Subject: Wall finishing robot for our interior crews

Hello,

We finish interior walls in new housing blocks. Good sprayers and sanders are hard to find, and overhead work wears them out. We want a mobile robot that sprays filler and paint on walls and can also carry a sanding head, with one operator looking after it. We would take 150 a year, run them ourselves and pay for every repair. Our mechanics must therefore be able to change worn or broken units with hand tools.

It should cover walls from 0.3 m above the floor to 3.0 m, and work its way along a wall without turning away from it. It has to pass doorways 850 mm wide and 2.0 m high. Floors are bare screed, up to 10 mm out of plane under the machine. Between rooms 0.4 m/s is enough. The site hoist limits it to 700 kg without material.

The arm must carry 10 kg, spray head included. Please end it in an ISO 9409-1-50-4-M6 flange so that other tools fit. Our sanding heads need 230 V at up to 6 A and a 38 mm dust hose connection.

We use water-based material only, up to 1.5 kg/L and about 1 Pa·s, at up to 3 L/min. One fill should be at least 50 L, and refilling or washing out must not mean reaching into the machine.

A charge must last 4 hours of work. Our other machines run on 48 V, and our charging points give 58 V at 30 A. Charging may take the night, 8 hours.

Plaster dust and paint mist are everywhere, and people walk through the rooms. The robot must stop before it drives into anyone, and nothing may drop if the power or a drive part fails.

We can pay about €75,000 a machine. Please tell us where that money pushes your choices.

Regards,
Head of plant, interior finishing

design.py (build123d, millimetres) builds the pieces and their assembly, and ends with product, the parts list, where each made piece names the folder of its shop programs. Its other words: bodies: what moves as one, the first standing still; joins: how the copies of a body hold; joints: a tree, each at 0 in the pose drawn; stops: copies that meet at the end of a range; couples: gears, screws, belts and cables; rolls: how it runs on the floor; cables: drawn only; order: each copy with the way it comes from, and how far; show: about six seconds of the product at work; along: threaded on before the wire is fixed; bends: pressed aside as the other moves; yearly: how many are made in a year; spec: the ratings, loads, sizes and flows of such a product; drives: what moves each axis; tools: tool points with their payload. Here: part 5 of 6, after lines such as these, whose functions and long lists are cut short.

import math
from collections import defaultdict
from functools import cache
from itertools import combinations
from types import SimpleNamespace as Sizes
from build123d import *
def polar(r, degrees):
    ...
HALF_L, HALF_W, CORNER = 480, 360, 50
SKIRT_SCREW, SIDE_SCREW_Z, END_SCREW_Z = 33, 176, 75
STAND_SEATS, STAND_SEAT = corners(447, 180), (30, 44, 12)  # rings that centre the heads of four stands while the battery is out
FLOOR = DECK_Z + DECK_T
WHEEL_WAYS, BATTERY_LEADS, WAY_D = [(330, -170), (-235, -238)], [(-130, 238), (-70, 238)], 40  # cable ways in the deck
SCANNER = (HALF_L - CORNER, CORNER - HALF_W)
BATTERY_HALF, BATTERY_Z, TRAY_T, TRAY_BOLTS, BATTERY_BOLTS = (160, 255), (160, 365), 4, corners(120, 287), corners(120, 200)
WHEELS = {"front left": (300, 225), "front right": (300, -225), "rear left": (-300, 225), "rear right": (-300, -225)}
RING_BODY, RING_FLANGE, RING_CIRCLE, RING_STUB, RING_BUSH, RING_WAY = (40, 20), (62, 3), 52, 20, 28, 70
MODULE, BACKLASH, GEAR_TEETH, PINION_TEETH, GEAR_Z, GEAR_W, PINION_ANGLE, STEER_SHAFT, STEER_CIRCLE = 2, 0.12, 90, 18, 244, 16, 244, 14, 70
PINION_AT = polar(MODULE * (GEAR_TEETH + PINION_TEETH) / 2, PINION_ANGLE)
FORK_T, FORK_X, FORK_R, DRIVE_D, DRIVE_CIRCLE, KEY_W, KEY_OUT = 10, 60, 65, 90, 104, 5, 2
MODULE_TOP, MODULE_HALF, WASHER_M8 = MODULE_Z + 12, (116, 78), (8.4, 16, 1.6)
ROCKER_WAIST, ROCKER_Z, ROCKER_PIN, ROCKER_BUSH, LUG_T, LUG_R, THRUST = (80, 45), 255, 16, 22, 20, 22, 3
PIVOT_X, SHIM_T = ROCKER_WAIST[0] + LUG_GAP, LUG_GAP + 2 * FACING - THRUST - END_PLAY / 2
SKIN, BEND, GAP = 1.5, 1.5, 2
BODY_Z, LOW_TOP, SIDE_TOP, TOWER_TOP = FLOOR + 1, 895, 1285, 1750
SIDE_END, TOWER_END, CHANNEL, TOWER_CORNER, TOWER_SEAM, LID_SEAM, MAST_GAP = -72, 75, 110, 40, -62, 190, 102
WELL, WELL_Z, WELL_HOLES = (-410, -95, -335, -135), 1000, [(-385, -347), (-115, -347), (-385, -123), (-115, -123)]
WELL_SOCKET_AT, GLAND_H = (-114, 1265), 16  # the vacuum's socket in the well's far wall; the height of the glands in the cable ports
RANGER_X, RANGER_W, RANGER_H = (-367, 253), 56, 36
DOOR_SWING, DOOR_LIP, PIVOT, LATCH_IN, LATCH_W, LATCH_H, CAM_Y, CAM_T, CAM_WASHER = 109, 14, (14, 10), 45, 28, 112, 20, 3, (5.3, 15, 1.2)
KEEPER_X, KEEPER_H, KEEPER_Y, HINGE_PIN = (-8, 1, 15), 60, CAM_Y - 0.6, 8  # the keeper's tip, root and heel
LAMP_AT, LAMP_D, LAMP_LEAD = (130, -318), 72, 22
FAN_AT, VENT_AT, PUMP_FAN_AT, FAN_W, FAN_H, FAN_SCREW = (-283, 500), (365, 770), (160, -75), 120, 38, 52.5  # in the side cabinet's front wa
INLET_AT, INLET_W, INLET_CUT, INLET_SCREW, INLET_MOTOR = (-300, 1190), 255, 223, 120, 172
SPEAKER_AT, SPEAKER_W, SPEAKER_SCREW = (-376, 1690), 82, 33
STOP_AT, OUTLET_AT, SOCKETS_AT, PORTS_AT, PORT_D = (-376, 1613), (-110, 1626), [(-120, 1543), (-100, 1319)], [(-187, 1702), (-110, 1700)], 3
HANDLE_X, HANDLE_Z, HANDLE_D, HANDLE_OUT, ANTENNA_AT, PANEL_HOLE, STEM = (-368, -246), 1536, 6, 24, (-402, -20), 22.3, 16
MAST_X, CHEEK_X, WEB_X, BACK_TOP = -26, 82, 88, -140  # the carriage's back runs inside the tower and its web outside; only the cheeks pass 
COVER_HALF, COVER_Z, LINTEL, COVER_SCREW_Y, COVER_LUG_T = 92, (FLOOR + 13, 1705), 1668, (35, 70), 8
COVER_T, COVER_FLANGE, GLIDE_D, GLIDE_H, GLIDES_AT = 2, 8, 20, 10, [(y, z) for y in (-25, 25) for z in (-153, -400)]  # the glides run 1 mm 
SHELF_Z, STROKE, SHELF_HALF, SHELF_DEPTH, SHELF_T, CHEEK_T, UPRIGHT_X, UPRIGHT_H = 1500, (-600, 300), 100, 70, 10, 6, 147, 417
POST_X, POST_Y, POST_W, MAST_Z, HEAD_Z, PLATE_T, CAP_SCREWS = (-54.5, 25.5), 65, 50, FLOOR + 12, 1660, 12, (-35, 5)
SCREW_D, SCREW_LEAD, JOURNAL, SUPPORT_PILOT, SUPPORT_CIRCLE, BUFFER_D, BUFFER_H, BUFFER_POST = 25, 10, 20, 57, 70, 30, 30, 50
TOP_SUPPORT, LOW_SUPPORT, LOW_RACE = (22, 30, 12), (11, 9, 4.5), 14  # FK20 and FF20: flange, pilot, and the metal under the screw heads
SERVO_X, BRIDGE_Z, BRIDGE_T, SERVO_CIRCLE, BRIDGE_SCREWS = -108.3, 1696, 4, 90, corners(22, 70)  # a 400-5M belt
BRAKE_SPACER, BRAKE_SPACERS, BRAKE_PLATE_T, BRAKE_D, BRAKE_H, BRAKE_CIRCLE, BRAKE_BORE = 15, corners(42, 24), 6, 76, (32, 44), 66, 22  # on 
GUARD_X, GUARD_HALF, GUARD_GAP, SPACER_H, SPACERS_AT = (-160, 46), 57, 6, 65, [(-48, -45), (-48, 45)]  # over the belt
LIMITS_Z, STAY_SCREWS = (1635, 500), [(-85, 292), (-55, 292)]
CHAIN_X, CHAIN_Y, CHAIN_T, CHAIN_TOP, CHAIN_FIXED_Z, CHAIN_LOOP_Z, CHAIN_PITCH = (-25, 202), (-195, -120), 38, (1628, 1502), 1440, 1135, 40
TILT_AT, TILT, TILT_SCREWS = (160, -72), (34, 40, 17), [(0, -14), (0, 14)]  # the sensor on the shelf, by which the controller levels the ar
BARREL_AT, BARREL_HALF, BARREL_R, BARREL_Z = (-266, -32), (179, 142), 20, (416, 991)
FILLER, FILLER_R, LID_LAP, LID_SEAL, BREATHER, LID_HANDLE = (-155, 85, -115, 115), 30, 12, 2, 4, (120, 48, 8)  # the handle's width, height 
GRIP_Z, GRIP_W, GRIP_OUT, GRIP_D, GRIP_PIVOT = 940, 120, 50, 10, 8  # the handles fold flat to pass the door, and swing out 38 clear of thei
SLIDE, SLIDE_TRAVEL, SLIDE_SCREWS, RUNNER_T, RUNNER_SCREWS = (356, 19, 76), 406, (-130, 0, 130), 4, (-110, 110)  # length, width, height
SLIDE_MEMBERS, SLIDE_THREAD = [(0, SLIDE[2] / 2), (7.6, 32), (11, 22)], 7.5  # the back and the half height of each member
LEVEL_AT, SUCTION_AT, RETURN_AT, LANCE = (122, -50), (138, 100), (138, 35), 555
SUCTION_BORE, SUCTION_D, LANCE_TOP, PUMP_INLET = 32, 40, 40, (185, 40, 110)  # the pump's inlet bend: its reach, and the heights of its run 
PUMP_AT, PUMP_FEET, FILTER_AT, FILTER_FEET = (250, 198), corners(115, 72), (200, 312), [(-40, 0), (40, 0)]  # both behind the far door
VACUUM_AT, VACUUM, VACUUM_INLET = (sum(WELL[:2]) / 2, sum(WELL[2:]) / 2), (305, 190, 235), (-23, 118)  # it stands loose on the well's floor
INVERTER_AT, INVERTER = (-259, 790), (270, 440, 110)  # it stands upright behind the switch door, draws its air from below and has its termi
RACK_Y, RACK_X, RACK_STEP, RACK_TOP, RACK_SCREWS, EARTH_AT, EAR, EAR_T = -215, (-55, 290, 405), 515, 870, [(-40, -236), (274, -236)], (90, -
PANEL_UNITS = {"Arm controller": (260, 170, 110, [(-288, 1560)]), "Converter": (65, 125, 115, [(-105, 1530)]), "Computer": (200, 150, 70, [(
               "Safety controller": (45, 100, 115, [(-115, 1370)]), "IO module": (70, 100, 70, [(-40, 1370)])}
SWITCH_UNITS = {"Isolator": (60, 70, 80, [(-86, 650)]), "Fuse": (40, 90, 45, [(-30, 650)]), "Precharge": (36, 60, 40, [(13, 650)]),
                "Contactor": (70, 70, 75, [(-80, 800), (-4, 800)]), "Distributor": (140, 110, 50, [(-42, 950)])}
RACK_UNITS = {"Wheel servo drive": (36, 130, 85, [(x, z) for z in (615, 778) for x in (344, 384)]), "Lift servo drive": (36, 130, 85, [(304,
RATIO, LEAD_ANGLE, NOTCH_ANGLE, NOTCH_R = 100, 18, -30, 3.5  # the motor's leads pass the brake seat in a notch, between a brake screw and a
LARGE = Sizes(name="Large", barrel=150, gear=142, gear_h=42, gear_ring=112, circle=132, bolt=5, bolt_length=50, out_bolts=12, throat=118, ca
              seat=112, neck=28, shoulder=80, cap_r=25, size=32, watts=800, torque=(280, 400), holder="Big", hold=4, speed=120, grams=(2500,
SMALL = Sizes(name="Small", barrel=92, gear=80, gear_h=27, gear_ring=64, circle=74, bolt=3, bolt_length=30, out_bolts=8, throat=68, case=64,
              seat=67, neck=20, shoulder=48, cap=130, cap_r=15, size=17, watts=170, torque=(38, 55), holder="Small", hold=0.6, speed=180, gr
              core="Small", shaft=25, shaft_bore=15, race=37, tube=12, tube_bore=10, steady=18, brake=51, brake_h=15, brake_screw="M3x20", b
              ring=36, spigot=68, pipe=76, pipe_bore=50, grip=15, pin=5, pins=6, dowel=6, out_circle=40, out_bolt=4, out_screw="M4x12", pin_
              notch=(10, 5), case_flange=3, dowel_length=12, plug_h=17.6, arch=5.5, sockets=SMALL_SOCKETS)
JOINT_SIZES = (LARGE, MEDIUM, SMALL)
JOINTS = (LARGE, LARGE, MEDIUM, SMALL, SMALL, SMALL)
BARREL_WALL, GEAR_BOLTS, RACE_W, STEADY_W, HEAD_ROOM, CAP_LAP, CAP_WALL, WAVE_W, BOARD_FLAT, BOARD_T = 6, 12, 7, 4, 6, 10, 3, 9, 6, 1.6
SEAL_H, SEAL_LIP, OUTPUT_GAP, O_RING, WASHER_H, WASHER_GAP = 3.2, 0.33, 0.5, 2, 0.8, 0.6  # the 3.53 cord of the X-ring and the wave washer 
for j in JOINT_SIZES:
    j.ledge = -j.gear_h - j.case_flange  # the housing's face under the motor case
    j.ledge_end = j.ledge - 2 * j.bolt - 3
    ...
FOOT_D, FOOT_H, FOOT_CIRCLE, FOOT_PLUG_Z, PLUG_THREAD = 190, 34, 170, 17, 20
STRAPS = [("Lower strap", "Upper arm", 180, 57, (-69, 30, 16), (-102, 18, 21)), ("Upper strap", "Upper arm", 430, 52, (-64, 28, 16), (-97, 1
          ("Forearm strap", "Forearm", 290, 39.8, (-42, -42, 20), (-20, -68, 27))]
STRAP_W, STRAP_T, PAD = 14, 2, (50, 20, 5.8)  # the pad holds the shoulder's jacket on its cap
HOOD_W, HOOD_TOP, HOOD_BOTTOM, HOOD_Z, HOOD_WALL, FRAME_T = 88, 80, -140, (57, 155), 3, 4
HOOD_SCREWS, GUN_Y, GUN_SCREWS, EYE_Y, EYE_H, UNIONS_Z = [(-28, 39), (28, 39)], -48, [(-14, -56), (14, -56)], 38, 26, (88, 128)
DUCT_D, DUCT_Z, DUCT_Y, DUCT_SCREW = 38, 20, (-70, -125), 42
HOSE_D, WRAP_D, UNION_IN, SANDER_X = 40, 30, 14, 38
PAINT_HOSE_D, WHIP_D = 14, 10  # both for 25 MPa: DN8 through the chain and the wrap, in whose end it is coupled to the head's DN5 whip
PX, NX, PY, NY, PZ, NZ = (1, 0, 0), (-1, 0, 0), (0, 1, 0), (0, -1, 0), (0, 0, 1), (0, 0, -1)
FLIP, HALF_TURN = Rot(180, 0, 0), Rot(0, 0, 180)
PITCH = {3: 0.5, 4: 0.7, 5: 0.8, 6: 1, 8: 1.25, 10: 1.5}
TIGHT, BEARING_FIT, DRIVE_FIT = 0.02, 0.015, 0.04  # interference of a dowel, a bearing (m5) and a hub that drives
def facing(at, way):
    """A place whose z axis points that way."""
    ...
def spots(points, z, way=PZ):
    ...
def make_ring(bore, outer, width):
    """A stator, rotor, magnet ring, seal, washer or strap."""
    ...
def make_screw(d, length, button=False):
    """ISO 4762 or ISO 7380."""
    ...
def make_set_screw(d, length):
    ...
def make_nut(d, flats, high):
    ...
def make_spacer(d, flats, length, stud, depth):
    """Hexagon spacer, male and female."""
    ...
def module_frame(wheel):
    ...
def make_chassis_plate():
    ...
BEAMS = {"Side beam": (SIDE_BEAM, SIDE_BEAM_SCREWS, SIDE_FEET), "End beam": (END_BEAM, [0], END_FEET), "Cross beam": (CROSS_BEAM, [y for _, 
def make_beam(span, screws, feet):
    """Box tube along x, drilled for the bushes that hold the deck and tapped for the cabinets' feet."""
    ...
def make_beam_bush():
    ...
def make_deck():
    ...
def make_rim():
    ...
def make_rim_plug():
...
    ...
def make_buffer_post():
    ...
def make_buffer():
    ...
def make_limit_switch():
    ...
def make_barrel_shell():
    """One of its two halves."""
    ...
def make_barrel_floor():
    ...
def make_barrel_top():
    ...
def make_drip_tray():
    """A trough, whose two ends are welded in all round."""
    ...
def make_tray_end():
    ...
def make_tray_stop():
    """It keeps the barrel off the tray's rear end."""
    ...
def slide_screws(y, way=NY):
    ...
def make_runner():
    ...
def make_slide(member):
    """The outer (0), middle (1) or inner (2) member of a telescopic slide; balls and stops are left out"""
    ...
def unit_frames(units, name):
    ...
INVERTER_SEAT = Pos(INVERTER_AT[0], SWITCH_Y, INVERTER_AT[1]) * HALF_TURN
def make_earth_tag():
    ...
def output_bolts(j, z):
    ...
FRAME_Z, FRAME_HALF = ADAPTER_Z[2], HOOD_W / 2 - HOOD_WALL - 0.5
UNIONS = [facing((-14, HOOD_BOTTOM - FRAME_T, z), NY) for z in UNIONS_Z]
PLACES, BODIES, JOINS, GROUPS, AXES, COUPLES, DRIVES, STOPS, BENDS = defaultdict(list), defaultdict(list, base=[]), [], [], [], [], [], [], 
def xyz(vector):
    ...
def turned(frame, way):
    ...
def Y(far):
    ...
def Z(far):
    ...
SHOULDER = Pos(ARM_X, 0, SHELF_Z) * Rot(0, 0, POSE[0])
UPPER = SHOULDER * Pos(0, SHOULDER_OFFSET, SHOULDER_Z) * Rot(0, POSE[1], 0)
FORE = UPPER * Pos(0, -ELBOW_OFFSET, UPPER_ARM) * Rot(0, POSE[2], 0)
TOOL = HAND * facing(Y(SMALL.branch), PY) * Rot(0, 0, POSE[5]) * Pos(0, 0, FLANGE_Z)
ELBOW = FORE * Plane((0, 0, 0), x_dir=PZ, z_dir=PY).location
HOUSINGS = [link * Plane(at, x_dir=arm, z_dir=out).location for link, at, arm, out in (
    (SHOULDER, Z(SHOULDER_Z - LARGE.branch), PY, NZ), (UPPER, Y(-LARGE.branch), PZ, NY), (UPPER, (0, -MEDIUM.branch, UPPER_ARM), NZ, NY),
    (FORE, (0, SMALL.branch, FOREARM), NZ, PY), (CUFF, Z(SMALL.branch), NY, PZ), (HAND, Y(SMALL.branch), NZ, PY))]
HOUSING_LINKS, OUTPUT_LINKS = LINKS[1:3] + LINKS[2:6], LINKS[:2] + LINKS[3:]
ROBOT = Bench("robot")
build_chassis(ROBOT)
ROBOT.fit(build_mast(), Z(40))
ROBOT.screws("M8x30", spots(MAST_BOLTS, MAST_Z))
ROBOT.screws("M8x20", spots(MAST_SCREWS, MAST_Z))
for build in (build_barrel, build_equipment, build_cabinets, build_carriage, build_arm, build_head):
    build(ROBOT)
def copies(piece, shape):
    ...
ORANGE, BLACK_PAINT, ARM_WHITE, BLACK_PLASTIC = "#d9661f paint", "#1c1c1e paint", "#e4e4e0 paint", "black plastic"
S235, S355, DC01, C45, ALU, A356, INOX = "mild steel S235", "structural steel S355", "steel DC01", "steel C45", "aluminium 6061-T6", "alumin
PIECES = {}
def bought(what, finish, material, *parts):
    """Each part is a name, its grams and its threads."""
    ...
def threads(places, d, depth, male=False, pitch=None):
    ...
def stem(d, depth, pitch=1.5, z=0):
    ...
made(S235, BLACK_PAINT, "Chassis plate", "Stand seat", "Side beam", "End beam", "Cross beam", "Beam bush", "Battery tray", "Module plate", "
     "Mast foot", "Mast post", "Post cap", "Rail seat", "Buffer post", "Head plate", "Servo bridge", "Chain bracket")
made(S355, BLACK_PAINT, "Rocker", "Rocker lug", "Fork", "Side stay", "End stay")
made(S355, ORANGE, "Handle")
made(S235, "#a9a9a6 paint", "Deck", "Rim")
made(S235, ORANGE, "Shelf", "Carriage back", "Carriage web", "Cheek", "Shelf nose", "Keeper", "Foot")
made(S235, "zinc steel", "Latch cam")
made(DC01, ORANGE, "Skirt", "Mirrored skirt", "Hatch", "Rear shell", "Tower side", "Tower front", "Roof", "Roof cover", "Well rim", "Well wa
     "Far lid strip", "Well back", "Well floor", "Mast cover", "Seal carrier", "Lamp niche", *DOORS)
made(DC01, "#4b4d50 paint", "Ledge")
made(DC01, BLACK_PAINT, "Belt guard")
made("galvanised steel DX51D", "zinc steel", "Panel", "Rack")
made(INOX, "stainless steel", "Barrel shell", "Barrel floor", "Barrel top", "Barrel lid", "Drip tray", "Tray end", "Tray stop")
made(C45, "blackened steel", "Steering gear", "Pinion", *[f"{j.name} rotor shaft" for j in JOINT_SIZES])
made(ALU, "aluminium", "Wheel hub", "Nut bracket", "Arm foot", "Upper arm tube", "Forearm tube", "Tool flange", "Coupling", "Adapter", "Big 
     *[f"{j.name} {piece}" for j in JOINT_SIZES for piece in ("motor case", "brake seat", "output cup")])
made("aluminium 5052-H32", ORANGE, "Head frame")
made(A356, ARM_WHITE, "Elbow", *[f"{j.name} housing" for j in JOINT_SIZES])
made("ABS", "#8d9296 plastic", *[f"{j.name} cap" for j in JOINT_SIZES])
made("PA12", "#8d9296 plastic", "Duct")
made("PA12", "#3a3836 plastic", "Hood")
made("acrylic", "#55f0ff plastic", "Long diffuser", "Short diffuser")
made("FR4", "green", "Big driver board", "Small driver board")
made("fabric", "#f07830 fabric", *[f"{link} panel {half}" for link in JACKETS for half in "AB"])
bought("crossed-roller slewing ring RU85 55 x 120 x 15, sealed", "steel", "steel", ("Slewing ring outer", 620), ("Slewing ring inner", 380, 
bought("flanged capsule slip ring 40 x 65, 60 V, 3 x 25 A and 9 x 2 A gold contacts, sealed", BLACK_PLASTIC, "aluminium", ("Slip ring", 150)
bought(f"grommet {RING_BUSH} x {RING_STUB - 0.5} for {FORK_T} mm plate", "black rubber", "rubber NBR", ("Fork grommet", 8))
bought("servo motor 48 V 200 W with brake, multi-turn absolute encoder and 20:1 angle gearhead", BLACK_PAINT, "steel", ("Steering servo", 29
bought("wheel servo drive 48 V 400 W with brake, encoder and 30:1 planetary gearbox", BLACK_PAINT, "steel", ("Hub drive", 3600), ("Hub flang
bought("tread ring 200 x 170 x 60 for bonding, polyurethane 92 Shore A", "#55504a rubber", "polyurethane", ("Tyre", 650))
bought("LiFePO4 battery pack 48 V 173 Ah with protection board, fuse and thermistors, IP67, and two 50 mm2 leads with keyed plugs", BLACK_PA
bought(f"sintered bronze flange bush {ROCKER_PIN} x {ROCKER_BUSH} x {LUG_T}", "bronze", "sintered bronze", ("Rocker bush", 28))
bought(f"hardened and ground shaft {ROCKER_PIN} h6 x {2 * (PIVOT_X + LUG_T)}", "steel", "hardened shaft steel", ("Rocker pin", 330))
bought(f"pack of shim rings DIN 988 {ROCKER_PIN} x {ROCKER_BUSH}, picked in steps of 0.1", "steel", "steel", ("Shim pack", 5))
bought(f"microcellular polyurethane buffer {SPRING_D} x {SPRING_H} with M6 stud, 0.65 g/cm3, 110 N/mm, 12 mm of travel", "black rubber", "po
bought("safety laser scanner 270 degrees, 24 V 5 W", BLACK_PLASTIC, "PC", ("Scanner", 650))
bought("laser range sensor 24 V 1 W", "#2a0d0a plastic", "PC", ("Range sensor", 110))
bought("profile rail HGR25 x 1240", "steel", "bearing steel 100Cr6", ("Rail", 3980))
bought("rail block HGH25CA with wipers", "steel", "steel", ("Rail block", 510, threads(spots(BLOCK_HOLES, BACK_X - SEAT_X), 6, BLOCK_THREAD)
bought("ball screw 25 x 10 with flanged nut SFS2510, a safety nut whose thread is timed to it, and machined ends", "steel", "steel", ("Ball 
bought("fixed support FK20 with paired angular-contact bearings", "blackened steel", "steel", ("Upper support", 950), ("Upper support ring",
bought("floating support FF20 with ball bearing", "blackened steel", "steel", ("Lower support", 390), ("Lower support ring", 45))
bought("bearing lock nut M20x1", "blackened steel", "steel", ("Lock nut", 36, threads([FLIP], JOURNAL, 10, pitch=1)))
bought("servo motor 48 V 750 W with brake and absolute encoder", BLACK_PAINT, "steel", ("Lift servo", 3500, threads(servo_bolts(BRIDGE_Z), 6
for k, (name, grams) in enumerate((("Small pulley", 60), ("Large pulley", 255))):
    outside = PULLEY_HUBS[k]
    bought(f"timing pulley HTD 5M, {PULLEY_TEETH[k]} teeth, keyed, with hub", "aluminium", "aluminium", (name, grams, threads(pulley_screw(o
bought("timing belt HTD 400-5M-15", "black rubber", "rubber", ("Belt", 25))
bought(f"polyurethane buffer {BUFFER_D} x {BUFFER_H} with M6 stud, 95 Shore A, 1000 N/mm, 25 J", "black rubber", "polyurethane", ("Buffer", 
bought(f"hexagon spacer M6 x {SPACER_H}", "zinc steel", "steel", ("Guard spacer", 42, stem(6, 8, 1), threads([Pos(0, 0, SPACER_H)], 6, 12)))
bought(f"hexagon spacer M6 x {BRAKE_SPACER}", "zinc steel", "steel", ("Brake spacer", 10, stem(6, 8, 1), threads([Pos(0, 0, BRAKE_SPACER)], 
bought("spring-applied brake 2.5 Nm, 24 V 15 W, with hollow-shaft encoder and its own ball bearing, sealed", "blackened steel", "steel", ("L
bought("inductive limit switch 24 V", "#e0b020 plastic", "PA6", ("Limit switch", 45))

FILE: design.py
bought(f"polyethylene glide {GLIDE_D} x {GLIDE_H} with M6 stud", "white plastic", "HDPE", ("Cover glide", 5, stem(6, 8, 1)))
for name, hand in (("Near slot seal", "right"), ("Far slot seal", "left")):
    bought(f"self-adhesive flocked lip seal, {LINTEL - COVER_Z[0]} long, lip to the {hand}", "black rubber", "rubber EPDM", (name, 70))
bought("cable chain 38 x 75, R110, with end brackets", BLACK_PLASTIC, "PA6", ("Fixed chain run", 450, threads(chain_screws(0, 0), 6, 8)), ("Moving chain run", 650, threads(chain_screws(1, 0), 6, 8)))
bought("airless piston pump 230 V 2200 W, 25 MPa, with DN32 inlet bend, pressure sensor and relief valve", "#3c5a8a paint", "steel", ("Pump", 38000))
bought("high-pressure filter 25 MPa, 60 mesh", "stainless steel", INOX, ("Filter", 2400))
bought("portable dust extractor 230 V 1200 W with a 5 L filter bag", "#55585c plastic", "PP", ("Vacuum", 5500))
bought("suction lance DN32 with 3 mm strainer and swivelling quick coupling, M40x1.5", "stainless steel", INOX, ("Suction lance", 950, stem(SUCTION_D, STEM)))
bought("weld-on socket M40x1.5", "stainless steel", INOX, ("Lance socket", 45, threads([FLIP], SUCTION_D, 10, pitch=1.5)))
bought("ultrasonic level sensor M22, 24 V", "stainless steel", INOX, ("Level sensor", 90, stem(22, STEM)))
bought(f"weld-on folding chest handle {GRIP_W} x {GRIP_OUT} with return spring and 90 degree stop, 50 kg", "stainless steel", INOX, ("Grip plate", 130), ("Barrel grip", 195))
bought(f"weld-on bow handle {LID_HANDLE[0]} x {LID_HANDLE[1]}", "stainless steel", INOX, ("Lid handle", 78))
bought("angle profile 14 x 10 for lids, 890 long", "black rubber", "rubber EPDM", ("Lid seal", 62))
bought("sealing button screw M5x8 with an O-ring under its head", "stainless steel", INOX, ("Sealing screw M5x8", 2, stem(5, 8, PITCH[5])))
bought(f"telescopic slide {SLIDE[0]} x {SLIDE[2]} x {SLIDE[1]}, over-extension to {SLIDE_TRAVEL}, 110 kg, locking in and out", "zinc steel", "steel",
       ("Slide", 850, threads(slide_screws(0), 5, SLIDE_THREAD)), ("Slide middle", 650), ("Slide inner", 500, threads(slide_screws(SLIDE[1], PY), 5, SLIDE_THREAD)))
for name, what, grams in (
        ("Arm controller", "six-axis arm controller 48 V 50 A, 80 A peak, with safe torque off and brake chopper", 4200), ("Converter", "DC converter 48 V to 24 V 480 W", 1300), ("Computer", "fanless industrial computer 24 V 60 W with inertial unit", 2400),
        ("Network switch", "Ethernet switch 24 V 5 W", 450), ("Safety controller", "two-channel safety controller 24 V 4 W with speed monitor", 350), ("IO module", "EtherCAT input and output module 24 V 3 W", 300),
        ("Isolator", "battery isolator 48 V 250 A", 400), ("Fuse", "fuse 200 A 80 V in its holder", 200), ("Distributor", "fuse block 58 V with nine branch fuses of 15 to 125 A and a minus bar", 650),
        ("Contactor", "DC contactor 48 V 250 A with mirror contact, coil 24 V", 550), ("Precharge", "precharge relay with 10 ohm 50 W resistor, coil 24 V", 110),
        ("Wheel servo drive", "two-axis servo drive 48 V 2 x 30 A peak with safe torque off", 600), ("Lift servo drive", "servo drive 48 V 60 A peak with safe torque off", 600),
        ("Inverter", "inverter 48 V to 230 V 4000 W with remote start, its own fan, breaker and 30 mA residual-current trip", 9500),
        ("Mains box", "230 V distribution box with an earth bar and three branches of 16, 10 and 6 A, each with a two-pole breaker and contactor, coils 24 V", 1200)):
    bought(what, "#7c8084 paint", "aluminium", (name, grams))
bought(f"weld-on pivot hinge, {HINGE_PIN} mm pin", ORANGE, S235, ("Hinge lug", 33), ("Hinge leaf", 52))
bought("snap-in flush quarter-turn latch 28 x 112 with detent", BLACK_PLASTIC, "PA6", ("Latch body", 70), ("Latch barrel", 22, threads([facing(Y(CAM_Y + CAM_T - 0.1), PY)], 5, 10)))
bought("large washer ISO 7093 for M5", "zinc steel", "steel", ("Cam washer", 1.5))
bought("red LED line lamp 24 V 6 W", BLACK_PLASTIC, "aluminium", ("Line lamp", 280, threads([FLIP], 6, 11)))
bought("red LED line lamp 24 V 6 W", "#ff2a20 plastic", "PC", ("Line lamp lens", 8))
bought("LED strip 24 V 2 W, 190 long", "white plastic", "PVC", ("Long LED strip", 7))
bought("LED strip 24 V 1.5 W, 140 long", "white plastic", "PVC", ("Short LED strip", 5))
bought("voice annunciator 24 V 5 W with grille", "#262626 plastic", "ABS", ("Speaker", 190))
bought("emergency stop button 22 mm, two contacts, 24 V", "#d8283c plastic", "PA6", ("Stop button", 60, stem(22, STEM)))
bought("bulkhead ball valve M22 for DN8 paint hose, 25 MPa", "stainless steel", INOX, ("Paint valve", 380, stem(22, STEM)))
bought("capped panel socket M22, 24 V", "#55504c plastic", "PA6", ("Socket", 35, stem(22, STEM)))
bought("panel socket M22 with hexagon cap, 24 V", "#6a6260 plastic", "PA6", ("Hexagon socket", 35, stem(22, STEM)))
bought("capped charging socket M22, 58 V 30 A", BLACK_PLASTIC, "PA6", ("Charging socket", 45, stem(22, STEM)))
bought("ring terminal M6 for 6 mm2 earth wire", "steel", "copper", ("Earth tag", 4))
bought("dual-band puck antenna, M22", BLACK_PLASTIC, "ABS", ("Antenna", 140, stem(22, STEM)))
bought("panel nut M22x1.5", "zinc steel", "steel", ("Nut M22", 10, threads([FLIP], 22, 5, pitch=1.5)))
bought("cable gland M32x1.5 with split insert, IP65", BLACK_PLASTIC, "PA6", ("Cable gland", 25, stem(PORT_D, 10)))
bought("lock nut M32x1.5", BLACK_PLASTIC, "PA6", ("Nut M32", 5, threads([FLIP], PORT_D, 6, pitch=1.5)))
bought("two-axis tilt sensor 24 V 1 W with M12 plug, IP67", "stainless steel", "aluminium", ("Tilt sensor", 70))
bought("cone grommet 40 for 8 mm plate, with its tie", "black rubber", "rubber", ("Deck grommet", 19))
bought("edge trim for 1.5 mm sheet, 440 long", "black rubber", "rubber EPDM", ("Cable way trim", 17))
bought("edge trim for 1.5 mm sheet, 760 long", "black rubber", "rubber EPDM", ("Hose way trim", 29))
bought("edge trim for 1.5 mm sheet, 295 long", "black rubber", "rubber EPDM", ("Hose slot trim", 11))
bought("flush panel socket M22, 230 V 16 A, with earth, IP65", BLACK_PLASTIC, "PA6 V0", ("Vacuum socket", 25, stem(22, STEM), threads([Pos(0, 0, 3)], 16, 12, pitch=1)))
bought("screw-locking plug 230 V 16 A, with earth and cord grip, IP65", "#7a706a plastic", "PA6 V0", ("Vacuum plug", 30, stem(16, 10, 1)))
bought("grommet 7 x 4", "black rubber", "rubber", ("Small grommet", 0.3))
bought("ribbed plug for tube 20 x 2", "#a9a9a6 rubber", "rubber", ("Rim plug", 3))
bought(f"axial fan {FAN_W} x {FAN_H}, 24 V 12 W, 110 m3/h through its slots", BLACK_PLASTIC, "aluminium", ("Fan", 330, threads(fan_screws(0), 4, 10)))
bought(f"filter fan {INLET_W} x {INLET_W} with exchangeable mat, IP54, 24 V 45 W, 300 m3/h", "#262626 plastic", "ABS", ("Filter fan", 1700))
bought("capped tool socket M16, 230 V 6 A, with earth", BLACK_PLASTIC, "PA6", ("Sander socket", 25, stem(16, UNION_IN)))
bought("keyed M23 power and bus plug with its M20 socket, 48 V, 2 x 30 A a pole", BLACK_PLASTIC, "PA6", ("Foot plug", 80, stem(PLUG_THREAD, 12)))
bought("automatic airless gun 25 MPa with 24 V 12 W solenoid, tip and guard", "stainless steel", INOX, ("Spray gun", 950, threads(spots(GUN_SCREWS, FRAME_Z + FRAME_T, NZ), 5, 10)))
bought("laser distance sensor 24 V 1 W", BLACK_PLASTIC, "PC", ("Distance sensor", 35))
bought("bulkhead union M16", "stainless steel", INOX, ("Union", 70, stem(16, UNION_IN)))
bought("worm-drive hose clamp 32-50 with cuff", "stainless steel", INOX, ("Hose clamp", 40))
bought("self-adhesive hook-and-loop pad 50 x 20", "black fabric", "fabric", ("Jacket pad", 3))
bought("elastic cord 2.5 x 210", "#f07830 fabric", "fabric", ("Cuff cord", 1))
bought(f"hook-and-loop strap {STRAP_W} x 550", "black fabric", "fabric", *[(strap[0], 8) for strap in STRAPS])
for j, dash in zip(JOINT_SIZES, (254, 245, 236)):
    gear, stator, rotor = j.grams
    heavy = 2 if j.core == "Big" else 1
    bought(f"hollow strain wave reducer size {j.size}, {RATIO}:1, with crossed-roller bearing", "steel", "steel", (f"{j.name} reducer case", round(0.35 * gear)),
           (f"{j.name} reducer output", round(0.5 * gear), threads(output_bolts(j, 0), j.out_bolt, 2.5 * j.out_bolt)), (f"{j.name} wave generator", round(0.15 * gear)))
    bought(f"frameless motor {j.stator} mm, 48 V {j.watts} W, potted, with its leads out of the rear face", "copper", "steel", (f"{j.name} stator", stator), (f"{j.name} rotor", rotor))
    bought(f"spring-applied brake {j.hold} Nm, 48 V {4 * heavy} W", "blackened steel", "steel", (f"{j.holder} brake", 60 * heavy ** 2), (f"{j.holder} brake hub", 45 * heavy))
    bought(f"X-ring seal AS568-{dash}, 3.53 cord, greased", "black rubber", "rubber NBR", (f"{j.name} seal", round(j.barrel / 30)))
    PIECES[f"{j.name} O-ring"] = {"bought": f"ORING {j.step - 3}x{O_RING}"}
for j, race, steady, heavy in ((LARGE, "ball bearing 6807 35 x 47 x 7", "ball bearing 6704 20 x 27 x 4", 2), (SMALL, "BEARING 6805", "ball bearing 6701 12 x 18 x 4", 1)):
    bought(race, "steel", "bearing steel 100Cr6", (f"{j.core} rotor bearing inner ring", 4 + 4 * heavy), (f"{j.core} rotor bearing outer ring", 10 + 4 * heavy))
    bought(steady, "steel", "bearing steel 100Cr6", (f"{j.core} steady bearing inner ring", heavy), (f"{j.core} steady bearing outer ring", 2 * heavy))
    bought(f"wave washer for a {j.race} mm bearing", "blackened steel", "spring steel", (f"{j.core} wave washer", heavy))
    PIECES[f"{j.core} wave washer"]["flexible"] = True
    bought(f"dual absolute ring encoder {j.ring} and {j.shaft - 6} mm, multi-pole nonius tracks, 17 bit, 5 V", "#404040 plastic", "steel",
           (f"{j.core} rotor encoder ring", 15 + 12 * heavy), (f"{j.core} output encoder ring", 4 * heavy), (f"{j.core} encoder head", 6 * heavy))
    bought(f"slit strain-relief bush {j.board_hole} x {j.bundle}", "black rubber", "rubber", (f"{j.core} cable bush", heavy))
    bought(f"heavy coiled spring pin ISO 8748 {j.dowel} x {j.dowel_length}", "blackened steel", "spring steel", (f"Spring pin {j.dowel}x{j.dowel_length}", 2 * heavy))
    bought(f"hexagon spacer M3 x {j.brake_z - j.post_z}", "brass", "brass", (f"{j.core} post", 5, stem(3, 4, 0.5), threads([Pos(0, 0, j.brake_z - j.post_z)], 3, 7)))
STANDARD = {"Screw": "ISO4762", "Button screw": "ISO7380", "Set screw": "ISO4026", "Dowel": "ISO2338"}
PIECES.update({name: {"bought": f"{STANDARD[kind]} {size}"} for name in PLACES for kind, _, size in [name.rpartition(" ")] if kind in STANDARD})

PIECES.update({"Tapping screw": {"bought": "TAPPING 4.2x13"}, "Black tapping screw": {"bought": "TAPPING 4.2x13", "finish": "blackened steel"},
               "Washer M8": {"bought": "ISO7089 M8"}, "Nut M6": {"bought": "ISO4032 M6"}, "Nut M16": {"bought": "ISO4035 M16x1.5"}})

# ==== Cables and hoses
CABLES = []
MEGA_FIT, MICRO_FIT, SIGNAL_PLUG = 5.7, 3, 8  # the pitches of the power plugs, and the height of the others
BLACK_CABLE, GREY_CABLE, HOSE_GREY = "#1e1e1e rubber", "#8c8c88 rubber", "#55534e rubber"


def on(body, *points, frame=Location()):
    """Points of a cable on that body; three more numbers give its direction there."""
    return [(body, (frame * Pos(p[:3])).position, turned(frame, p[3:]) if p[3:] else None) for p in points]


def back(stops):
    return [(body, at, way and [-v for v in way]) for body, at, way in stops[::-1]]


def beside(stops, *shift):
    return [(body, at + Vector(shift), way) for body, at, way in stops]


def cable(d, *parts, finish=BLACK_CABLE):
    stops = sum(parts, [])
    points = [at for _, at, _ in stops]
    chords = [Vector(), *[(b - a).normalized() for a, b in zip(points, points[1:])], Vector()]
    CABLES.append({"d": d, "finish": finish, "through": [[body, xyz(at), xyz(Vector(way or a + b).normalized())] for (body, at, way), a, b in zip(stops, chords, chords[1:])]})


def plug(name, x=0, k=0):
    """Out of the plug row of an electrical unit."""
    units = next(units for units in (PANEL_UNITS, SWITCH_UNITS, RACK_UNITS) if name in units)
    _, height, depth, _ = units[name]
    at = (x, -depth, 10 - height / 2)
    return on("base", (*at, *NY), (x, -150, at[2] - 20) if units is PANEL_UNITS else (x, -depth - 28, at[2] - 30, *NZ), frame=unit_frames(units, name)[k])


def inverter_terminal(y):
    """Out of its terminal cover, toward the switchgear."""
    x, z = INVERTER[0] / 2, INVERTER[1] / 2 + 11
    return on("base", (25 - x, -y, z, *NX), (-x, -y, z, *NX), frame=INVERTER_SEAT)


def in_joint(k, *points):
    return on(HOUSING_LINKS[k], *points, frame=HOUSINGS[k])


def arch(k, start, socket, high):
    """From a point under the cap to a plug of that height, with two bends of the joint's radius."""
    j, (x, y) = JOINTS[k], socket
    a, b = Vector(*start), Vector(x, -y)
    way, face = (b - a).normalized(), j.board_z - BOARD_T
    top = face - j.plug_h
    crown = [(p.X, p.Y, top - j.arch, way.X, way.Y, 0) for p in (a + way * j.arch, b - way * j.arch)]
    return in_joint(k, (a.X, a.Y, top, *NZ), *crown, (b.X, b.Y, top, *PZ), *[(b.X, b.Y, face - high, *PZ)] * (high < j.plug_h))


def past_motor(k, angle, z, socket, high):
    """Along the gap between motor and housing, and past the flat of the board."""
    j = JOINTS[k]
    at = polar((j.room + max(j.case, j.seat)) / 4, angle)
    return in_joint(k, (*at, z, *NZ)) + arch(k, at, socket, high)


def poles(k, socket, count):
    """The contacts of a joint's power or motor sockets: Mega-Fit in two rows, or Micro-Fit in one."""
    middles = JOINTS[k].sockets[socket]
    if JOINTS[k] is SMALL or socket == "Wrist":
        return [(middles[0][0] + MICRO_FIT * (n - (count - 1) / 2), middles[0][1]) for n in range(count)]
    if socket == "Motor":
        return [(middles[0][0] + MEGA_FIT * u, middles[0][1] + MEGA_FIT * v) for u in (-1, 0, 1) for v in (-0.5, 0.5)]
    return [(x + MEGA_FIT * u, y) for x, y in middles for u in (-0.5, 0.5)]


def by_branch(k, lane, socket, high):
    j = JOINTS[k]
    return in_joint(k, (j.shoulder + 8, 10 * lane, -j.branch, *NX)) + past_motor(k, 12 * lane, -j.branch - j.neck / 2 + 2, socket, high)


def by_tube(k, lane, socket, high):
    """The cores lie loose in the tube and take its twist; the bush holds them still ahead of the plugs."""
    j = JOINTS[k]
    at = polar(0.32 * j.bundle, 150 * lane)
    return on(OUTPUT_LINKS[k], (*at, j.floor + 8, *NZ), frame=HOUSINGS[k]) + arch(k, at, socket, high)


def wire_arm():
    """Power runs in PTFE cores: 3 + 3 of 2.5 mm2 as far as J3, then behind its 15 A fuse 2 + 2 of 0.75 mm2 (17 A a pole) as far as J6. The leads are laid in a housing before its motor goes in."""
    for k, (j, count) in enumerate(zip(JOINTS, (6, 6, 6, 4, 4, 4))):
        ends = poles(k, "Power in", count)
        starts = poles(k - 1, "Wrist" if k == 3 else "Power out", count) if k else ends
        cores = [(1.8 if j is SMALL else 3, a, b, SMALL.plug_h if j is SMALL else j.plug_h) for a, b in zip(starts, ends)]
        for n, (d, start, stop, high) in enumerate(cores + [(2.5, JOINTS[k - 1].sockets["Bus out"][0], j.sockets["Bus in"][0], SIGNAL_PLUG)]):
            lane = 2 * n / count - 1
            if k:
                source = back((by_branch if k < 3 else by_tube)(k - 1, lane, start, high)) + on("forearm", (0, 6 * lane, 35, *NZ), (40, 6 * lane, 0, *PX), frame=ELBOW) * (k == 3)
            else:
                source = on("carriage", (7 * lane, 0, -12, *NZ), (9 * lane, 0, -45), frame=PLACES["Foot plug"][0])
            cable(d, source, (by_tube if k < 2 else by_branch)(k, lane, stop, high))
        phases = poles(k, "Motor", 3)  # two cores of 1.5 mm2 a phase, or one of 0.75 mm2 in the wrist
        for n, pole in enumerate(phases):
            lane, d = n - (len(phases) - 1) / 2, 1.8 if j is SMALL else 2.4
            out = on(HOUSING_LINKS[k], *[(j.stator / 2 - 0.9 * d, lane * (d + 0.2), z, *NZ) for z in (j.stator_z - j.stack, j.case_end)], frame=HOUSINGS[k] * Rot(0, 0, NOTCH_ANGLE))
            cable(d, out, past_motor(k, 3 * lane - LEAD_ANGLE - 4, j.ring_z, pole, j.plug_h))
        cable(2.5, in_joint(k, (*polar(j.brake / 2, LEAD_ANGLE), j.brake_z - 4, *polar(1, LEAD_ANGLE), 0)), past_motor(k, LEAD_ANGLE, j.brake_z - 14, j.sockets["Brake"][0], SIGNAL_PLUG))
        cable(2.5, in_joint(k, (*polar(j.ring / 2 + 3, LEAD_ANGLE + 6), j.post_z - 1, *polar(1, LEAD_ANGLE + 6), 0)), past_motor(k, LEAD_ANGLE + 6, j.board_z - 4, j.sockets["Encoder"][0], SIGNAL_PLUG))


def to_rack(lane):
    """Over the barrel, down beside the well and through the cable way; the lanes run from 0 to 120."""
    return on("base", (-112, 40, 1110 + lane / 2), (-84, -125, 1020 + lane), (-84, -190 - lane, 950), (-100, -246 - 0.7 * lane, 720), (SIDE_END, -246 - 0.7 * lane, 675 - lane / 2, *PX), (-10, -322, 625 - lane / 2))


def on_barrel(at, high, y, z):
    """From a fitting in the barrel's top, and forward at y and z between barrel and panel. The loop pays out the drawer's travel."""
    x, v = BARREL_AT[0] + at[0], BARREL_AT[1] + at[1]
    return on("drawer", (x, v, BARREL_Z[1] + high, *PZ), (-235, (v + y) / 2, 1155, -200, y - v, 0)) + on("base", (-340, y, 1030, *NZ), (-340, y, z + 125, *NZ), (-215, y, z, *PX))


def cable_tie(body, hose, leads, way, tail):
    """Round the dust hose, which runs that way, and the wrapped leads beside it."""
    hose, leads, tail = Vector(hose), Vector(leads), Vector(tail)
    across = (leads - hose).normalized()
    up = Vector(way).cross(across).normalized()
    loop = [hose + v * (HOSE_D / 2 + 1) for v in (up, -across, -up)] + [leads + v * (WRAP_D / 2 + 1) for v in (-up, across, up)]
    head = hose + tail.normalized() * HOSE_D / 2
    cable(3, on(body, *map(tuple, loop + loop[:1])))
    cable(3, on(body, tuple(head), tuple(head + tail)))


def wire_base():
    base = lambda *points: on("base", *points)
    drives = [("Lift servo drive", 0)] + [("Wheel servo drive", k) for k in range(4)]
    out_of_switchgear = lambda lane: base((46 + lane / 6, 300 - lane / 3, 930, *PZ), (46 + lane / 6, 280 - lane / 3, 1090, *PZ), (-30, 150, 1150 + lane / 2))
    to_pump = base((-40, 140, 1020), (10, 135, 800), (TOWER_END, 135, 730, *PX))
    rear_right, rear_left = base((-330, 20, 1262), (-440, -160, 1255), (-440, -250, 950), (-435, -260, 560)), base((-436, 170, 1200), (-442, 250, 980), (-440, 290, 600))
    for at, way, pole in zip(BATTERY_LEADS, ([(-112, 338, 600, *PZ), (-112, 338, 780, *PZ)], []), (plug("Distributor", 55), plug("Fuse", 8))):
        cable(15, base((*at, BATTERY_Z[1] + 12, *PZ), (*at, 430, *PZ), *way), back(pole))
    for d, a, b in ((15, ("Fuse", -8), ("Isolator", -16)), (15, ("Isolator", 16), ("Contactor", 18, 0)), (15, ("Contactor", -18, 0), ("Contactor", 18, 1)), (15, ("Contactor", -18, 1), ("Distributor", -55)),
                    (4, ("Contactor", -8, 0), ("Precharge", 8)), (4, ("Precharge", -8), ("Contactor", -8, 1)), (7, ("Isolator", 4), ("Distributor", 40))):
        cable(d, plug(*a), back(plug(*b)))
    for n, (d, a, b) in enumerate(((14, ("Distributor", -40), ("Arm controller", -6)), (6, ("Distributor", 30), ("Converter", -6)), (5, ("Contactor", 4, 0), ("Safety controller", -10)),
                                   (5, ("Contactor", 4, 1), ("Safety controller", -4)), (4, ("Precharge",), ("Safety controller", 2)))):
        cable(d, plug(*a), out_of_switchgear(30 * n), back(plug(*b)))
    for a, b in (("Converter", "Computer"), ("Converter", "Network switch"), ("Converter", "Safety controller"), ("Converter", "IO module"), ("Converter", "Arm controller"), ("Safety controller", "IO module"),
                 ("Safety controller", "Arm controller"), ("Computer", "Network switch"), ("Network switch", "Arm controller"), ("Network switch", "Safety controller"), ("Network switch", "IO module")):
        cable(5, plug(a, 6), back(plug(b, -6)))
    cable(10, on("base", (0, 0, -STEM, *NZ), frame=CHARGER), base((-70, 310, 520, *PZ), (-92, 340, 620, *PZ), (-92, 340, 780, *PZ)), back(plug("Distributor", 47)))
    for n in (0, 1):
        cable(13, plug("Distributor", 18 - 14 * n)[:1], base((-60 + 14 * n, 304, 947, *PZ), (-60 + 14 * n, 304 - 16 * n, 975, *PZ)), back(inverter_terminal(92 - 16 * n)))
    cable(12, inverter_terminal(58), base((0, 270, 1030)), out_of_switchgear(40)[1:], to_rack(14), back(plug("Mains box", -62)))
    for n, (name, k) in enumerate(drives):
        cable(11, plug("Distributor", -4 - 6 * n), out_of_switchgear(60 + 15 * n), to_rack(28 + 11 * n), back(plug(name, -8, k)))
    cable(6, plug("Network switch"), to_rack(82), back(plug(drives[0][0], -2)))
    cable(6, plug("Safety controller", 10), to_rack(88), back(plug(drives[0][0], 3)))
    for (a, i), (b, k) in zip(drives, drives[1:]):  # the bus, and 24 V with both channels of the torque-off, are looped on
        for x in (-2, 3):
            cable(6, plug(a, x, i), back(plug(b, x, k)))
    cable(5, plug("Mains box", 20), base((150, -330, 560), (150, -325, 430), (EARTH_AT[0] + 24, EARTH_AT[1], FLOOR + 3, *NX)), finish="#7cb030 rubber")
    for k, (name, (x, y)) in enumerate(WHEELS.items()):
        body = "base" if x > 0 else "rear axle"
        for steers in (0, 1):
            if x > 0:
                way = base((340, -320, 490), (335, -250, 470), (*WHEEL_WAYS[0], 430, *NZ), (*WHEEL_WAYS[0], 380, *NZ))
            else:
                way = base((250, -335, 580), (-10, -335, 590), (SIDE_END, -332, 610, *NX), (-190, -280, 560), (*WHEEL_WAYS[1], 430, *NZ), (*WHEEL_WAYS[1], 380, *NZ))
            trunk = plug("Wheel servo drive", 6 + 4 * steers, k) + beside(way, 9 * (y > 0) - 4.5, 9 * steers - 4.5, 0)
            lane = base((x, -165, 350 - 12 * steers), *[(x, v, 350 - 12 * steers, *PY) for v in (-125, -30) if y > 0])
            if steers:
                cable(7, trunk, lane, on(body, (30, -60 - 30 * (y > 0), MODULE_TOP + 35, *NX), frame=module_frame(name) * Pos(*PINION_AT)))
            else:
                cable(8, trunk, lane, on(body, (0, -32, 348, *PY), (0, 0, MODULE_TOP + RING_BODY[1], *NZ), frame=module_frame(name)))
                cable(8, on(f"{name} fork", (0, 0, GEAR_Z - FORK_T, *NZ), (2, 26, 209, 0.2, 1, 0), (45, 80, 203), (80, 62, 165), (85, 32, 132), frame=Pos(x, y) * Rot(0, 0, 180 * (x < 0))))
    cable(10, plug("Lift servo drive", 8), back(to_rack(96)), base((MAST_X + SERVO_X, 0, BRIDGE_Z - 173, *PZ)))
    cable(9, plug("Mains box", -32), back(to_rack(106)), base((-105, 125, 1120)), to_pump, base((PUMP_AT[0] - 135, PUMP_AT[1], 640, *PX)))
    cable(9, plug("Mains box", -46), back(to_rack(112)[1:]), base((-95, -70, 1200)), on("base", (0, 0, -STEM - 20, *PZ), (0, 0, -STEM, *PZ), frame=WELL_SOCKET))
    cable(9, on("base", (0, 0, 29, *PZ), (-35, -6, 85), frame=WELL_SOCKET), base((VACUUM_AT[0] + 60, VACUUM_AT[1] - 60, WELL_Z + SKIN + VACUUM[2] - 35, *NZ)))  # the vacuum's own lead
    for source, d, route in (
            ("Safety controller", 5, base((-300, 20, 1500), (STOP_AT[0], STEM - CHANNEL, STOP_AT[1], *NY))),
            ("Safety controller", 6, rear_left + base((-SCANNER[0], -SCANNER[1], 445, *NZ))),
            ("Safety controller", 6, to_rack(118) + base((300, -335, 500), (*SCANNER, 445, *NZ))),
            ("Safety controller", 6, base((-120, 20, 1150), (-76, 0, 1000, *NZ), (-76, 0, 470, *NZ), (MAST_X - BRAKE_D / 2, 0, BRAKE_Z + 16, *PX))),
            ("Network switch", 4, base((-380, 60, 1560), (*ANTENNA_AT, TOWER_TOP - STEM, *PZ))),
            ("IO module", 4, base((-200, 130, 1500), (SPEAKER_AT[0], 30 - CHANNEL, SPEAKER_AT[1], *NY))),
            *[("IO module", 4, base((-130, 110, z - 40), (-175, -30, z - 10), (x, STEM - CHANNEL, z, *NY))) for x, z in SOCKETS_AT],
            *[("IO module", 4, base((MAST_X - 12, 130, z - 30 if z > BARREL_Z[1] else z + 40), (MAST_X - 12, POST_Y + POST_W / 2 + 14, z, *NY))) for z in LIMITS_Z],
            ("IO module", 4, base((-110, 198, 1150), (-110, 198, 980, *NZ)) + back(on_barrel(LEVEL_AT, 30, 198, 880))),
            ("IO module", 4, rear_right[:2] + base((-455, -190, 1040)) + on("rear door", (110, -8, -4), (25, LAMP_LEAD, -14), (0, LAMP_LEAD, -3, *PZ), (0, LAMP_LEAD, 10, *PZ), frame=door_frame("Rear door") * NICHE_LAMP)),
            ("IO module", 4, to_rack(7) + base((-10, -330, 800), (LAMP_AT[0], LAMP_AT[1] + LAMP_LEAD, 875, *PZ), (LAMP_AT[0], LAMP_AT[1] + LAMP_LEAD, LOW_TOP + 14, *PZ))),
            ("IO module", 4, to_rack(21)[:4] + base((-125, FAN_AT[0], 630), (SIDE_END - FAN_H / 2, FAN_AT[0], FAN_AT[1] + FAN_W / 2, *NZ))),
            ("IO module", 4, base((-260, 200, 1100), (INLET_AT[0], HALF_W - 90, INLET_AT[1], *PY))),
            ("IO module", 4, to_pump + base((130, 300, 780)) + on("far door", (-FAN_W / 2, 0, FAN_H / 2, *PX), frame=door_frame("Far door") * PUMP_FAN)),
            ("IO module", 4, back(inverter_terminal(40) + base((0, 252, 1030)) + out_of_switchgear(100)[1:])),
            ("IO module", 5, to_rack(34) + back(plug("Mains box", 0))), ("Safety controller", 5, to_rack(67) + back(plug("Mains box", 8))),
            ("IO module", 4, rear_right + base((-HALF_L + 7.5, -275, 488, *NX))), ("IO module", 4, rear_right + base((RANGER_X[0] - RANGER_W / 2, -340, 418, *PX))),
            ("IO module", 4, rear_left + base((-HALF_L + 7.5, 295, 488, *NX))), ("IO module", 4, rear_left + base((-330, 335, 480), (-RANGER_X[1], 340, FLOOR + RANGER_H + 2, *NZ))),
            ("IO module", 4, to_rack(45) + base((330, -335, 510), (405, 7.5 - HALF_W, 488, *NY))), ("IO module", 4, to_rack(56) + base((220, -335, 540), (RANGER_X[1], -340, FLOOR + RANGER_H + 2, *NZ))),
            ("IO module", 4, to_pump + base((200, 250, 740), (300, 305, 690), (380, HALF_W - 7.5, 488, *PY))), ("IO module", 4, to_pump + base((200, 245, 730), (300, 298, 680), (350, 330, 520), (-RANGER_X[0], 340, FLOOR + RANGER_H + 2, *NZ))),
            ("IO module", 5, to_pump + base((230, 200, 735), (PUMP_AT[0] + 60, PUMP_AT[1], FLOOR + 310, *NZ)))):
        cable(d, plug(source), route)
    (x1, y1), (x, y), (reach, _, tail) = FILTER_AT, PUMP_AT, PUMP_INLET  # all paint hoses keep to the barrel's side of the panel
    cable(SUCTION_D, on_barrel(SUCTION_AT, LANCE_TOP, 162, 798), base((TOWER_END, 162, 798, *PX), (x + reach - 125, y, 798, *PX), (x + reach, y, 673, *NZ), (x + reach, y, FLOOR + tail, *NZ)), finish=GREY_CABLE)
    cable(12, base((x + 88, y + 26, 480, *PY), (325, 295, 500), (280, y1, 585), (x1 + 32, y1, 598, *NX)))
    cable(12, base((x1, y1, FLOOR + 250, *PZ), (160, 270, 740), (TOWER_END, 188, 760, *NX), (15, 150, 900), (-20, 125, 1150), (-170, 110, 1300), (-200, -50, 1520), (OUTLET_AT[0], STEM - CHANNEL, OUTLET_AT[1], *NY)))
    cable(12, base((x + 88, y + 26, 430, *PY), (300, 266, 435, *NX), (150, 266, 450), (TOWER_END, 180, 560, *NX)), back(on_barrel(RETURN_AT, 46, 135, 760)))  # from the relief valve

def hang_hoses():
    base, carriage = lambda *points: on("base", *points), lambda *points: on("carriage", *points)
    upper, fore, head = (lambda *points, body=body, frame=frame: on(body, *points, frame=frame) for body, frame in (("upper arm", UPPER), ("forearm", FORE), ("head", TOOL)))
    (x0, x1), r = CHAIN_X, (CHAIN_X[1] - CHAIN_X[0]) / 2

    def chain(y, x=0, top=CHAIN_TOP[0]):
        return base((x0 + x, y, top, *NZ), (x0 + x, y, CHAIN_FIXED_Z, *NZ)) + carriage((x0 + x, y, CHAIN_LOOP_Z, *NZ), (x0 + r, y, CHAIN_LOOP_Z - r + x, *PX), (x1 - x, y, CHAIN_LOOP_Z, *PZ), (x1 - x, y, CHAIN_TOP[1], *PZ))

    def port(k, x, z):
        return base((-230, -30, 1620), (-212, -68, 1696 + z), *[(-145, -74, 1702 + z, *PX)] * k, *[(PORTS_AT[k][0] + x, y, PORTS_AT[k][1] + z, *NY) for y in (6 - CHANNEL, 4 - CHANNEL - GLAND_H)])

    def strapped(k, hose):
        return (*STRAPS[k][4 + hose][:2], STRAPS[k][2], *PZ * (k < 2))

    inlet = on("base", *[(VACUUM[0] / 2 + x, *VACUUM_INLET, *PX) for x in (-30, 20)], frame=WELL_MIDDLE * Pos(0, 0, WELL_Z + SKIN))
    cable(HOSE_D, inlet, base((-28, -254, 1175, *PZ), (-45, -250, 1265), (-86, -240, 1385), (-111, -228, 1513), (-62, -232, 1589), (-9, -262, 1488), (-14, -290, 1309), (41, -265, 1227)),
          carriage((121, -232, 1339), (161, -220, 1490), (254, -190, 1607)), on("shoulder", (362, -165, 1719), (371, -75, 1815), (335, 30, 1825), (275, 115, 1785), (258, 175, 1690)),
          upper((-165, 10, -80), (-122, 30, 15), strapped(0, 1), strapped(1, 1), (-98, 5, 620, 0.15, -0.1, 1)), fore((-158, 57, 4), (-109, -56, 152), strapped(2, 1), (113, -81, 385)),
          on("forearm", (619, -175, 1721)), on("head", (701, -160, 1557), (856, -110, 1636)), head((0, DUCT_Y[1], DUCT_Z, *PY)), finish=HOSE_GREY)
    wrap = (carriage((222, -152, 1570)) + on("shoulder", (385, -140, 1712), (405, -62, 1810), (365, 48, 1816), (292, 128, 1760), (275, 150, 1660)) + upper((-140, 45, -65), (-112, 70, 30), strapped(0, 0), strapped(1, 0), (-98, 45, 620))
            + on("forearm", (510, 67, 2416), (558, -76, 2305)) + fore(strapped(2, 0), (101, -48, 393)) + on("forearm", (625, -110, 1850), (576, -110, 1697), (606, -120, 1565)))
    cable_tie("forearm", (480, 50, 2420), (510, 67, 2416), (0.5, -0.9, 0), Z(45))
    cable_tie("forearm", (623, -172, 1915), (630, -115, 1915), NZ, (-4, -3, 0))
    cable_tie("shoulder", (371, -75, 1815), (405, -62, 1810), (-0.1, 0.9, 0.4), (8, -18, 22))
    cable_tie("carriage", (215, -203, 1565), (222, -152, 1570), (0.6, 0.2, 0.8), (20, -25, -25))
    cable(4, on("shoulder", (-45, 0, 300), (-38, -83, 279), (-52, -104, 250), (-79, -104, 191), (-90, -84, 146), (-99, -90, 45), frame=SHOULDER))  # the long tie that holds the loop down
    cable(WRAP_D, wrap)  # spiral wrap round the next four; the whip only starts at its end
    cable(16, plug("Mains box", -16), back(to_rack(72)), base((-215, 0, 1400)), port(0, 0, 0), base((-125, -168, 1718), (-60, -162, 1705)),
          chain(-160), wrap, on("head", (690, -120, 1545), (875, -78, 1630)), head((SANDER_X + 4, -135, DUCT_Z), (SANDER_X, DUCT_Y[0] - 22, DUCT_Z, *PY)), finish="#e8a818 rubber")
    cable(PAINT_HOSE_D, base((OUTLET_AT[0] + 14, -150, OUTLET_AT[1], *PX)), chain(-181, 3, top=1548), wrap, finish=GREY_CABLE)
    cable(WHIP_D, wrap[-1:], on("head", (700, -125, 1528), (900, -100, 1543)), on("head", (0, 0, 46, *NZ), frame=TOOL * UNIONS[0]), finish=GREY_CABLE)
    cable(6, plug("IO module", 14), base((-195, 100, 1520)), port(1, -3, 7), base((-70, -160, 1690)), chain(-146, -6), wrap, on("head", (700, -115, 1518), (930, -100, 1478), (1045, -92, 1570)), on("head", (0, 0, 46, *NZ), frame=TOOL * UNIONS[1]), finish=GREY_CABLE)
    cable(14, plug("Arm controller", 60), base((-205, 90, 1540)), port(1, 0, -4), base((-65, -155, 1680)), chain(-134), carriage((228, -150, 1528), (300, -235, 1505), (415, -238, 1503)), on("carriage", (0, 0, 66, *NZ), frame=PLACES["Foot plug"][0]))
    cable(4, plug("IO module", 20), base((-185, 100, 1520)), port(1, 4, 7), base((-68, -150, 1694)), chain(-146, 6), carriage((212, -140, 1530), (236, -100, 1522)),
          on("carriage", (TILT[0] / 2 + 26, 0, TILT[2] / 2, *NX), frame=Pos(*TILT_AT, SHELF_Z)))
    for y in (CHAIN_Y[0] + CHAIN_T / 2, CHAIN_Y[1] - CHAIN_T / 2):  # the links that pay out between the chain's two parts
        cable(CHAIN_T, chain(y)[1:3])
    cable(10, on("head", (0, 0, -UNION_IN, *NZ), frame=TOOL * UNIONS[0]), head((-14, GUN_Y - 20, UNIONS_Z[0], *PY)))
    cable(4, on("head", (0, 0, -UNION_IN, *NZ), frame=TOOL * UNIONS[1]), head((14, GUN_Y - 50, FRAME_Z + FRAME_T + 39, *NZ)))
    cable(3, on("head", (0, 0, -UNION_IN, *NZ), frame=TOOL * UNIONS[1]), head((-30, -90, 110), (-30, 0, 85), (-17, EYE_Y, 78)))


wire_arm()
wire_base()
hang_hoses()


if __name__ == "__main__":
    assembly = Compound(children=[
        *copies("Chassis plate", make_chassis_plate()),  # Chassis plate
        *copies("Side beam", make_beam(*BEAMS["Side beam"])),  # Side beam
        *copies("Beam bush", make_beam_bush()),  # Beam bush
        *copies("End beam", make_beam(*BEAMS["End beam"])),  # End beam
        *copies("Cross beam", make_beam(*BEAMS["Cross beam"])),  # Cross beam
        *copies("Stand seat", make_ring(*STAND_SEAT)),  # Stand seat
        *copies("Module plate", make_module_plate()),  # Module plate
        *copies("Module pad", make_module_pad()),  # Module pad
        *copies("Rocker", make_rocker()),  # Rocker
        *copies("Rocker lug", make_rocker_lug()),  # Rocker lug
        *copies("Rocker bush", make_rocker_bush()),  # Rocker bush
        *copies("Pivot lug", make_pivot_lug()),  # Pivot lug
        *copies("Rocker pin", make_rocker_pin()),  # Rocker pin
        *copies("Shim pack", make_ring(ROCKER_PIN + 0.1, ROCKER_BUSH, SHIM_T)),  # Shim pack
        *copies("Rocker spring", make_rocker_spring()),  # Rocker spring
        *copies("Slip ring", make_slip_ring()),  # Slip ring
        *copies("Slip ring rotor", make_slip_ring_rotor()),  # Slip ring rotor
        *copies("Fork grommet", make_grommet(RING_BUSH, RING_STUB - 0.5, FORK_T)),  # Fork grommet
        *copies("Slewing ring outer", make_slew_outer()),  # Slewing ring outer
        *copies("Slewing ring inner", make_slew_inner()),  # Slewing ring inner
        *copies("Steering servo", make_steering_servo()),  # Steering servo
        *copies("Steering shaft", make_steering_shaft()),  # Steering shaft
        *copies("Pinion", make_pinion()),  # Pinion
        *copies("Set screw M6x8", make_set_screw(6, 8)),  # Set screw M6x8
        *copies("Set screw M6x12", make_set_screw(6, 12)),  # Set screw M6x12
        *copies("Steering gear", make_steering_gear()),  # Steering gear
        *copies("Fork", make_fork()),  # Fork
        *copies("Hub drive", make_hub_drive()),  # Hub drive
        *copies("Hub flange", make_hub_flange()),  # Hub flange
        *copies("Wheel hub", make_wheel_hub()),  # Wheel hub
        *copies("Tyre", make_tyre()),  # Tyre
        *copies("Battery tray", make_battery_tray()),  # Battery tray
        *copies("Battery", make_battery()),  # Battery
        *copies("Side stay", make_stay(SIDE_SCREW_Z)),  # Side stay
        *copies("End stay", make_stay(END_SCREW_Z)),  # End stay
        *copies("Skirt", make_skirt()),  # Skirt
        *copies("Ledge", make_ledge()),  # Ledge
        *copies("Mirrored skirt", make_skirt(mirrored=True)),  # Mirrored skirt
        *copies("Deck", make_deck()),  # Deck
        *copies("Rim", make_rim()),  # Rim
        *copies("Rim plug", make_rim_plug()),  # Rim plug
        *copies("Deck grommet", make_deck_grommet()),  # Deck grommet
        *copies("Earth tag", make_earth_tag()),  # Earth tag
        *copies("Scanner", make_scanner()),  # Scanner
        *copies("Range sensor", make_ranger()),  # Range sensor
        *copies("Mast foot", make_mast_foot()),  # Mast foot
        *copies("Cover lug", make_cover_lug()),  # Cover lug
        *copies("Mast post", make_mast_post()),  # Mast post
        *copies("Post cap", make_post_cap()),  # Post cap
        *copies("Rail seat", make_rail_seat()),  # Rail seat
        *copies("Buffer post", make_buffer_post()),  # Buffer post
        *copies("Rail", make_rail()),  # Rail
        *copies("Rail block", make_rail_block()),  # Rail block
        *copies("Lower support", make_support(*LOW_SUPPORT)),  # Lower support
        *copies("Lower support ring", make_ring(JOURNAL - BEARING_FIT, 30, LOW_RACE)),  # Lower support ring
        *copies("Brake spacer", make_spacer(6, 10, BRAKE_SPACER, 8, 8)),  # Brake spacer
        *copies("Brake plate", make_brake_plate()),  # Brake plate
        *copies("Lift brake", make_lift_brake()),  # Lift brake
        *copies("Lift brake hub", make_lift_brake_hub()),  # Lift brake hub
        *copies("Ball screw", make_ball_screw()),  # Ball screw
        *copies("Ball nut", make_ball_nut()),  # Ball nut
        *copies("Safety nut", make_safety_nut()),  # Safety nut
        *copies("Nut bracket", make_nut_bracket()),  # Nut bracket
        *copies("Head plate", make_head_plate()),  # Head plate
        *copies("Upper support", make_support(*TOP_SUPPORT)),  # Upper support
        *copies("Upper support ring", make_ring(JOURNAL - BEARING_FIT, 30, sum(TOP_SUPPORT[:2]))),  # Upper support ring
        *copies("Lock nut", make_nut(JOURNAL, 27, 10)),  # Lock nut
        *copies("Large pulley", make_pulley(1)),  # Large pulley
        *copies("Servo bridge", make_servo_bridge()),  # Servo bridge
        *copies("Lift servo", make_lift_servo()),  # Lift servo
        *copies("Lift servo shaft", make_lift_shaft()),  # Lift servo shaft
        *copies("Small pulley", make_pulley(0)),  # Small pulley
        *copies("Belt", make_belt()),  # Belt
        *copies("Guard spacer", make_spacer(6, 10, SPACER_H, 8, 12)),  # Guard spacer
        *copies("Belt guard", make_belt_guard()),  # Belt guard
        *copies("Buffer", make_buffer()),  # Buffer
        *copies("Limit switch", make_limit_switch()),  # Limit switch
        *copies("Runner", make_runner()),  # Runner
        *copies("Slide", make_slide(0)),  # Slide
        *copies("Slide middle", make_slide(1)),  # Slide middle
        *copies("Slide inner", make_slide(2)),  # Slide inner
        *copies("Drip tray", make_drip_tray()),  # Drip tray
        *copies("Barrel shell", make_barrel_shell()),  # Barrel shell
        *copies("Barrel floor", make_barrel_floor()),  # Barrel floor
        *copies("Barrel top", make_barrel_top()),  # Barrel top
        *copies("Tray end", make_tray_end()),  # Tray end
        *copies("Tray stop", make_tray_stop()),  # Tray stop
        *copies("Sealing screw M5x8", make_screw(5, 8, button=True)),  # Sealing screw M5x8
